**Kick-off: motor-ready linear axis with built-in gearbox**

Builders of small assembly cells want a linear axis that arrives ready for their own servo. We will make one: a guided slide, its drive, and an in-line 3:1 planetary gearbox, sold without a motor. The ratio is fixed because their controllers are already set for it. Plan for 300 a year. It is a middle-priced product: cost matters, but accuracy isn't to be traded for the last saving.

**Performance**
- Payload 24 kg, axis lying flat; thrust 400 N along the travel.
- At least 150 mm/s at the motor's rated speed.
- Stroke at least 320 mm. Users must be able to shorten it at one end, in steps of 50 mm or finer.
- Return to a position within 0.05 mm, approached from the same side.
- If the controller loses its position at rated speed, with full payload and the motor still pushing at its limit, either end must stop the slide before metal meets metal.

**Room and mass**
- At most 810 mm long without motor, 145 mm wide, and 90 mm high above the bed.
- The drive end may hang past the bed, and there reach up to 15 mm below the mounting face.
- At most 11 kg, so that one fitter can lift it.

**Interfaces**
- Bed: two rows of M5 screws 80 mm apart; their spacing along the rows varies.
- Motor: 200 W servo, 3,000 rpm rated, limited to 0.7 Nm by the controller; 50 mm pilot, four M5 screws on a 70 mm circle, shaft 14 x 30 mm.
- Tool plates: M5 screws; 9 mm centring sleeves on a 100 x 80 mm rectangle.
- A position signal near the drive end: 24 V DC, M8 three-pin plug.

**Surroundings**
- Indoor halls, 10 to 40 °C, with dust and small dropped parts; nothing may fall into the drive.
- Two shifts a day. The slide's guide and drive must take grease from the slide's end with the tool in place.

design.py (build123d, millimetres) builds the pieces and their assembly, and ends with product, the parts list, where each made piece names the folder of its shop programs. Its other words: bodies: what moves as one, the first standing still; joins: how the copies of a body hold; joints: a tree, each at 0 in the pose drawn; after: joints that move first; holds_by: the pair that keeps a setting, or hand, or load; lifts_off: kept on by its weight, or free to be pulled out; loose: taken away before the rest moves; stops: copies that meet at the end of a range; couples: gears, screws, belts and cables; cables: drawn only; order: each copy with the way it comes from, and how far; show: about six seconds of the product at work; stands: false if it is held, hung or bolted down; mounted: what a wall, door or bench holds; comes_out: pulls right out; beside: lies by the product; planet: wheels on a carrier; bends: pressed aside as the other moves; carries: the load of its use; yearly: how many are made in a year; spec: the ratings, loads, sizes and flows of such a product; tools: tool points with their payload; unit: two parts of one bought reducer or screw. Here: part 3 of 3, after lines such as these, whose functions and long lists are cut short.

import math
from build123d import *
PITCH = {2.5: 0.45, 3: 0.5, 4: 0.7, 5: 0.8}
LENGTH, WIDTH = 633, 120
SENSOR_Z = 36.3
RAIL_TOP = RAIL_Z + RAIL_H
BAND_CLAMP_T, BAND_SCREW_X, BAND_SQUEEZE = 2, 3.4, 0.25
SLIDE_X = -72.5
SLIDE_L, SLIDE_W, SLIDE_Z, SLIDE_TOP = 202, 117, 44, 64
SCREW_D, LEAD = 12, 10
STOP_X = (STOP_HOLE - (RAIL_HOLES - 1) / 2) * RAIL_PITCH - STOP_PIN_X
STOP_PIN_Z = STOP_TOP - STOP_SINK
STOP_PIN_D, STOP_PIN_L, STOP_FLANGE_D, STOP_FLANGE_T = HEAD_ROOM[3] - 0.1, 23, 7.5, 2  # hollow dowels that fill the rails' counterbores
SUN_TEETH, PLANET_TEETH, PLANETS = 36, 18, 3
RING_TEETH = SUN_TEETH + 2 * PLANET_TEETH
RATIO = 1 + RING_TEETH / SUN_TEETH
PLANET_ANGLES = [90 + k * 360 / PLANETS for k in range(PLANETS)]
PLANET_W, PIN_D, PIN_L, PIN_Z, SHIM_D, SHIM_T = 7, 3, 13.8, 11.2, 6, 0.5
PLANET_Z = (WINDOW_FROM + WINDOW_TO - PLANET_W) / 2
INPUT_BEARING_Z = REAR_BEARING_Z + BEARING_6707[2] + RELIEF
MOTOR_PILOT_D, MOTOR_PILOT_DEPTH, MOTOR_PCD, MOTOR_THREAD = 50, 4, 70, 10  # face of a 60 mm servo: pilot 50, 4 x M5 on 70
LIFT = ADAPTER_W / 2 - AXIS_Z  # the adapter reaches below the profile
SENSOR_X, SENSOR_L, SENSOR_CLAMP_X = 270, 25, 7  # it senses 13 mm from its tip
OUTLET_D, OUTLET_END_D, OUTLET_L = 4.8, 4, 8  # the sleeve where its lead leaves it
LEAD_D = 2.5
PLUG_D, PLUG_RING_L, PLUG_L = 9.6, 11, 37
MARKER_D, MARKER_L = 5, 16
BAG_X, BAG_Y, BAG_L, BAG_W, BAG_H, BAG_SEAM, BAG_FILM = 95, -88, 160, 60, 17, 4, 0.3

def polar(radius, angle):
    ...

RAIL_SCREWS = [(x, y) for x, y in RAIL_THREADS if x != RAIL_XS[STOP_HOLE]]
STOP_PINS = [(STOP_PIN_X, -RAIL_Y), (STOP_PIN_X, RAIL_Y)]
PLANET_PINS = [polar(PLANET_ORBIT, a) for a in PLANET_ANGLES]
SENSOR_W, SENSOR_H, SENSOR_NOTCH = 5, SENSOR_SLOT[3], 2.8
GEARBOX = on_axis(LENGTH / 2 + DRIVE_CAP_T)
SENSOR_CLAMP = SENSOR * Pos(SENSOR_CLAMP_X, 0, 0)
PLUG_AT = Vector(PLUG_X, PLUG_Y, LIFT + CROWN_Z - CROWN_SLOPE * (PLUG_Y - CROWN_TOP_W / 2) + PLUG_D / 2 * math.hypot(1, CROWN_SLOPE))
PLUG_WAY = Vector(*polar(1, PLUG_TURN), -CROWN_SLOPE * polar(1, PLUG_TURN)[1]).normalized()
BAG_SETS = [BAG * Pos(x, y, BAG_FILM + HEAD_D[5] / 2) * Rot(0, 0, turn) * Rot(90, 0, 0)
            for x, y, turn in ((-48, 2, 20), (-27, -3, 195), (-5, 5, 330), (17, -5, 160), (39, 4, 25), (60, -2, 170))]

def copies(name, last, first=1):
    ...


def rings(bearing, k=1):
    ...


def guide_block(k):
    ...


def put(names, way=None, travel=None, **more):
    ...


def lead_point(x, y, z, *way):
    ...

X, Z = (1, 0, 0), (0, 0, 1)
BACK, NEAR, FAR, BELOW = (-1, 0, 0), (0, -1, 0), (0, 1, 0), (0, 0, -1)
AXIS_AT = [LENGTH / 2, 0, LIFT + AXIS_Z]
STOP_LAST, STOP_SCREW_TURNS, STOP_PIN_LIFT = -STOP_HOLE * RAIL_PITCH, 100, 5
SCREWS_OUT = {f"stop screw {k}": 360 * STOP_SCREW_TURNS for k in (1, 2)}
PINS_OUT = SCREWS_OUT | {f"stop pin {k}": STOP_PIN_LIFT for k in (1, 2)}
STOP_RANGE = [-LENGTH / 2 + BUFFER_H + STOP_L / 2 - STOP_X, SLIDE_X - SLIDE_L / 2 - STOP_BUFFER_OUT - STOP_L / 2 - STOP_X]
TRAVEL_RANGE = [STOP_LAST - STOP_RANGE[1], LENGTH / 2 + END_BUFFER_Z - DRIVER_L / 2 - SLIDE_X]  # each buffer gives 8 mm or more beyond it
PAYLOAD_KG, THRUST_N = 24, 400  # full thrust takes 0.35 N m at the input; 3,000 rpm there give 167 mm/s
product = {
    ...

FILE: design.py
    "joints": [
        {"name": "travel", "type": "slide", "on": "frame", "moves": "slide", "at": [SLIDE_X, 0, LIFT + RAIL_TOP], "axis": X, "range": TRAVEL_RANGE, "after": PINS_OUT | {"stop setting": STOP_LAST}},
        {"name": "screw", "type": "hinge", "on": "frame", "moves": "spindle", "at": AXIS_AT, "axis": X},
        {"name": "input", "type": "hinge", "on": "frame", "moves": "input", "at": list((GEARBOX * Pos(0, 0, INPUT_BEARING_Z)).position), "axis": X},
        *[{"name": f"planet {k}", "type": "hinge", "on": "spindle", "moves": f"planet {k}", "at": list((GEARBOX * Pos(*at, PLANET_Z + PLANET_W / 2)).position), "axis": X}
          for k, at in enumerate(PLANET_PINS, 1)],
        {"name": "stop setting", "type": "slide", "on": "frame", "moves": "stop", "at": [STOP_X, 0, LIFT + RAIL_TOP], "axis": X, "range": STOP_RANGE, "after": PINS_OUT,
         "lifts_off": True, "holds_by": ["Stop block-1", "Rail-1"]},
        *[{"name": f"stop pin {k}", "type": "slide", "on": "stop", "moves": f"stop pin {k}", "at": [STOP_X + x, y, LIFT + STOP_PIN_Z], "axis": Z,
           "range": [0, STOP_PIN_L], "after": SCREWS_OUT, "comes_out": True, "holds_by": [f"Stop pin-{k}", "Stop block-1"]} for k, (x, y) in enumerate(STOP_PINS, 1)],
        *[{"name": f"stop screw {k}", "type": "screw", "on": "frame", "moves": f"stop screw {k}", "at": [STOP_X + x, y, LIFT + STOP_PIN_Z], "axis": Z, "pitch": PITCH[3],
           "range": [0, 360 * STOP_SCREW_TURNS], "comes_out": True, "holds_by": [f"Stop screw-{k}", f"Stop pin-{k}"]} for k, (x, y) in enumerate(STOP_PINS, 1)],
        # The plug lies in the slide's way, and is taken off and plugged in before the axis runs.
        {"name": "plug", "type": "slide", "on": "frame", "moves": "plug", "at": list(PLUG_AT), "axis": Z, "range": [0, 40], "loose": True},
    ],
    "stops": [
        {"joint": "travel", "at": TRAVEL_RANGE[0], "between": ["Stop buffer-1", "Stop block-1"]},
        {"joint": "travel", "at": TRAVEL_RANGE[1], "between": ["Driver-1", "End buffer-1"]},
        {"joint": "stop setting", "at": STOP_RANGE[0], "between": ["Stop block-1", "Cap buffer-3"]},
        {"joint": "stop setting", "at": STOP_RANGE[1], "between": ["Stop block-1", "Stop buffer-1"]},
        *[{"joint": f"stop pin {k}", "at": 0, "between": [f"Stop pin-{k}", "Stop block-1"]} for k in (1, 2)],
    ],
    "couples": [
        {"follows": "screw", "drive": "travel", "ratio": -360 / LEAD, "between": ["Ball screw-1", "Ball nut-1"], "unit": True},
        *[{"follows": f"planet {k}", "drive": "screw", "ratio": -RING_TEETH / PLANET_TEETH, "between": [f"Planet-{k}", "Ring housing-1"], "planet": True} for k in (1, 2, 3)],
        {"follows": "input", "drive": "screw", "ratio": RATIO, "between": ["Sun shaft-1", "Planet-1"], "planet": True},
    ],
    # The band's hump travels with the slide.
    "bends": [["Cover band-1", other] for other in ("Driver-1", "Band saddle-1", *copies("Saddle screw", 2), *copies("Band guide", 2), *copies("Guide screw", 2))],
    # The axis is sold with no motor, so it has no drive, brake, encoder or board. Its one rail of supply is 24 V DC, 0.1 A,
    # from the user's controller through the M8 plug to the sensor: pin 1 plus, pin 3 minus, pin 4 the home signal.
    "cables": [{"d": LEAD_D, "finish": "light grey plastic", "through": [
        lead_point(SENSOR_X + SENSOR_L + OUTLET_L, -WIDTH / 2 + SENSOR_H / 2, SENSOR_Z, 1, 0, 0),
        lead_point(317, -64.5, 41.5, 1, -0.3, 0.7), lead_point(330, -60, 50, 0.7, 0.6, 0.4), lead_point(337, -44, 53, 0.1, 1, 0.15), lead_point(334, -26, 56, -0.35, 1, 0.1),
        lead_point(326, -8, 58, -0.35, 1, 0), lead_point(321.5, 10, 56, 0, 1, -0.1), lead_point(326, 26, 55, 0.6, 0.8, 0), lead_point(341, 34, 54, 1, 0.2, -0.1),
        lead_point(357, 35, 52, 1, -0.1, -0.1), lead_point(369, 27, 52, 0.5, -0.9, 0.1), lead_point(372, 11, 56, -0.05, -1, 0.2), lead_point(367, -4, 57.5, -0.6, -0.8, 0),
        lead_point(351, -15, 56, -1, -0.3, -0.1), lead_point(335, -17, 54, -1, 0.15, -0.1), lead_point(316, -9, 52.5, -1, 0.5, -0.1),
        ["plug", list(PLUG_AT + PLUG_WAY * (PLUG_L + MARKER_L)), list(-PLUG_WAY)], ["plug", list(PLUG_AT + PLUG_WAY * PLUG_L), list(-PLUG_WAY)]]}],
    # Screws inside the slide and the gearbox go in with thread locker. Gearbox, nut and blocks are greased as they are built;
    # the blocks are greased again at their end ports, and the nut at the nipple in the slide's end.
    "order": [
        put("Profile-1"),
        put(copies("Rail", 2), Z, 20), put(copies("Rail screw", len(RAIL_SCREWS)), Z, 30),
        put(copies("Cap dowel", 2), X, 15), put(copies("Cap dowel", 4, 3), BACK, 15),
        {"group": "table", "steps": [
            put("Slide-1"), put("Magnet-1", BELOW, 10), put(copies("Band guide", 2), BELOW, 20), put(copies("Guide screw", 2), BELOW, 25),
            put(copies("Stop buffer", 2), BACK, 25), put("Grease nipple-1", X, 10)]},
        {"group": "fixed bearing", "steps": [
            put("Bearing housing-1"), put(rings("Fixed", 2), BACK, 25), put(rings("Fixed", 1), BACK, 20), put("Bearing cover-1", BACK, 10), put(copies("Cover screw", 4), BACK, 25),
            put("End buffer-1", BACK, 10)]},
        {"group": "driver", "steps": [
            put("Driver-1"), put(copies("Driver dowel", 2), Z, 15), put("Duct plug-1", FAR, 10), put("Band saddle-1", Z, 15), put(copies("Saddle screw", 2), Z, 15)]},
        {"group": "carriage", "steps": [
            put(["Ball screw-1", "Ball nut-1"]), put("@driver", X, 450), put(copies("Nut screw", 4), BACK, 30),
            put(rings("Floating"), BACK, 20), put("Circlip-1", BACK, 10),
            put("@fixed bearing", X, 100), put("Bearing spacer-1", X, 45), put("Lock nut-1", X, 40), put("Key-1", path=[[0, 3, 0], [30, 0, 0]]),
            put(["Screw hub-1", "Coupling spider-1", "Gearbox hub-1"], X, 30), put("Hub screw-1", Z, 30),
            put("@table", Z, 30), put(copies("Driver screw", 4), BELOW, 50)]},
        # Each block is run onto its rail by itself, and is screwed to the slide there.
        *[put(guide_block(k), BACK, 200) for k in (1, 4)], put("@carriage", X, 660), *[put(guide_block(k), X, 340) for k in (2, 3)],
        put(copies("Block screw", 16), Z, 20),
        put("Stop block-1", Z, 20), put(copies("Stop pin", 2), Z, 35), put(copies("Stop screw", 2), Z, 50),
        {"group": "end cap", "steps": [put("End cap-1"), put(copies("Cap buffer", 4, 3), X, 10)]},
        put("@end cap", BACK, 25), put(copies("Cap screw", 8, 5), BACK, 35),
        # The drive cap's own screws are tightened last, with the slide run up to it: the nut then centres bearing housing and cap.
        {"group": "drive cap", "steps": [put("Drive cap-1"), put(copies("Cap buffer", 2), BACK, 10)]},
        put("@drive cap", X, 30), put(copies("Housing screw", 4), X, 35), put(copies("Cap screw", 4), X, 40),
        # The band's end is clipped in ahead of the slide, which is then run over it.
        put("Cover band-1", in_place="threaded"),
        *[put(f"Band clamp-{k}", path=[[0, 0, BAND_SQUEEZE + 0.1], [x, 0, 0], [0, 0, 25]]) for k, x in ((1, -12), (2, 12))], put(copies("Band screw", 2), Z, 15),
        *[{"group": f"planet {k}", "steps": [put(f"Planet-{k}"), put(f"Needle cage-{k}", X, 12)]} for k in (1, 2, 3)],
        # Each bearing is pressed onto its shaft by its inner ring; the shafts then slide into their seats by hand.
        {"group": "carrier", "steps": [
            put("Planet carrier-1"),
            *[put(name, (0, *polar(1, a)), 15) for k, a in enumerate(PLANET_ANGLES, 1) for name in (f"@planet {k}", copies("Thrust washer", 2 * k, 2 * k - 1))],
            put(copies("Planet pin", 3), BACK, 45), put(rings("Front"), BACK, 30), put(rings("Rear"), X, 10), put("Key-2", FAR, 20)]},
        {"group": "sun", "steps": [put("Sun shaft-1"), put(rings("Pilot"), BACK, 10), put(rings("Input"), X, 30)]},
        {"group": "front", "steps": [put("Output flange-1"), put("Output seal-1", BACK, 10)]},
        {"group": "rear", "steps": [put("Motor adapter-1"), put("Input seal-1", X, 35)]},
        {"group": "gearbox", "steps": [
            put("@front"), put("Ring housing-1", X, 10), put("@carrier", X, 60), put("@sun", X, 35), put("@rear", X, 35),
            put(copies("Tie screw", 4), BACK, 65), put("Clamp ring-1", X, 30), put("Clamp circlip-1", X, 15), put("Clamp screw-1", Z, 50)]},
        put("@gearbox", X, 25), put(copies("Gearbox screw", 4), X, 80), put("Hub screw-2", Z, 40),
        # Sensor, lead, marker and plug are bought as one and fitted together
        put("Sensor-1", NEAR, 15), put("Sensor clamp-1", NEAR, 15, turn={"at": list(SENSOR_CLAMP.position), "axis": NEAR, "angle": 90}),
        put(["Plug body-1", "Plug ring-1", "Plug pins-1"], Z, 40), put("Cable marker-1", in_place="threaded"),
        # The loose parts are dropped into the bag, each screw a few turns in its nut
        put(copies("Slot nut", 6), Z, 20),
        *[put(f"Mounting screw-{k}", list(Plane(place).z_dir), 6) for k, place in enumerate(BAG_SETS, 1)],
        put(copies("Centring sleeve", 4), Z, 20), put("Hardware bag-1", BACK, BAG_L),
    ],
    "show": [
        {"move": {"travel": 200}, "seconds": 2},
        {"move": {"travel": 100}, "seconds": 1.2},
        {"move": {"travel": 160}, "seconds": 0.8},
        {"move": {"travel": 0}, "seconds": 2},
    ],
    "tools": [{"on": "Slide-1", "at": [SLIDE_X, 0, LIFT + SLIDE_TOP], "payload_kg": PAYLOAD_KG}],
    "carries": [{"on": ["Slide-1"], "newtons": 10 * PAYLOAD_KG}],
    "stands": False,
    "mounted": ["Profile-1"],
    "beside": ["Hardware bag-1", *copies("Slot nut", 6), *copies("Mounting screw", 6), *copies("Centring sleeve", 4)],
    "spec": {
        "grams": 8900,  # an estimate: 7.7 kg for the bare axis, 0.9 kg for the gearbox, 0.3 kg for the stop
        "volts": 24,
        "mates": [["Motor adapter-1", f"PCD {MOTOR_PCD}"]],
        "loads": [{"on": "Slide-1", "newtons": THRUST_N, "way": X}],
    },
}
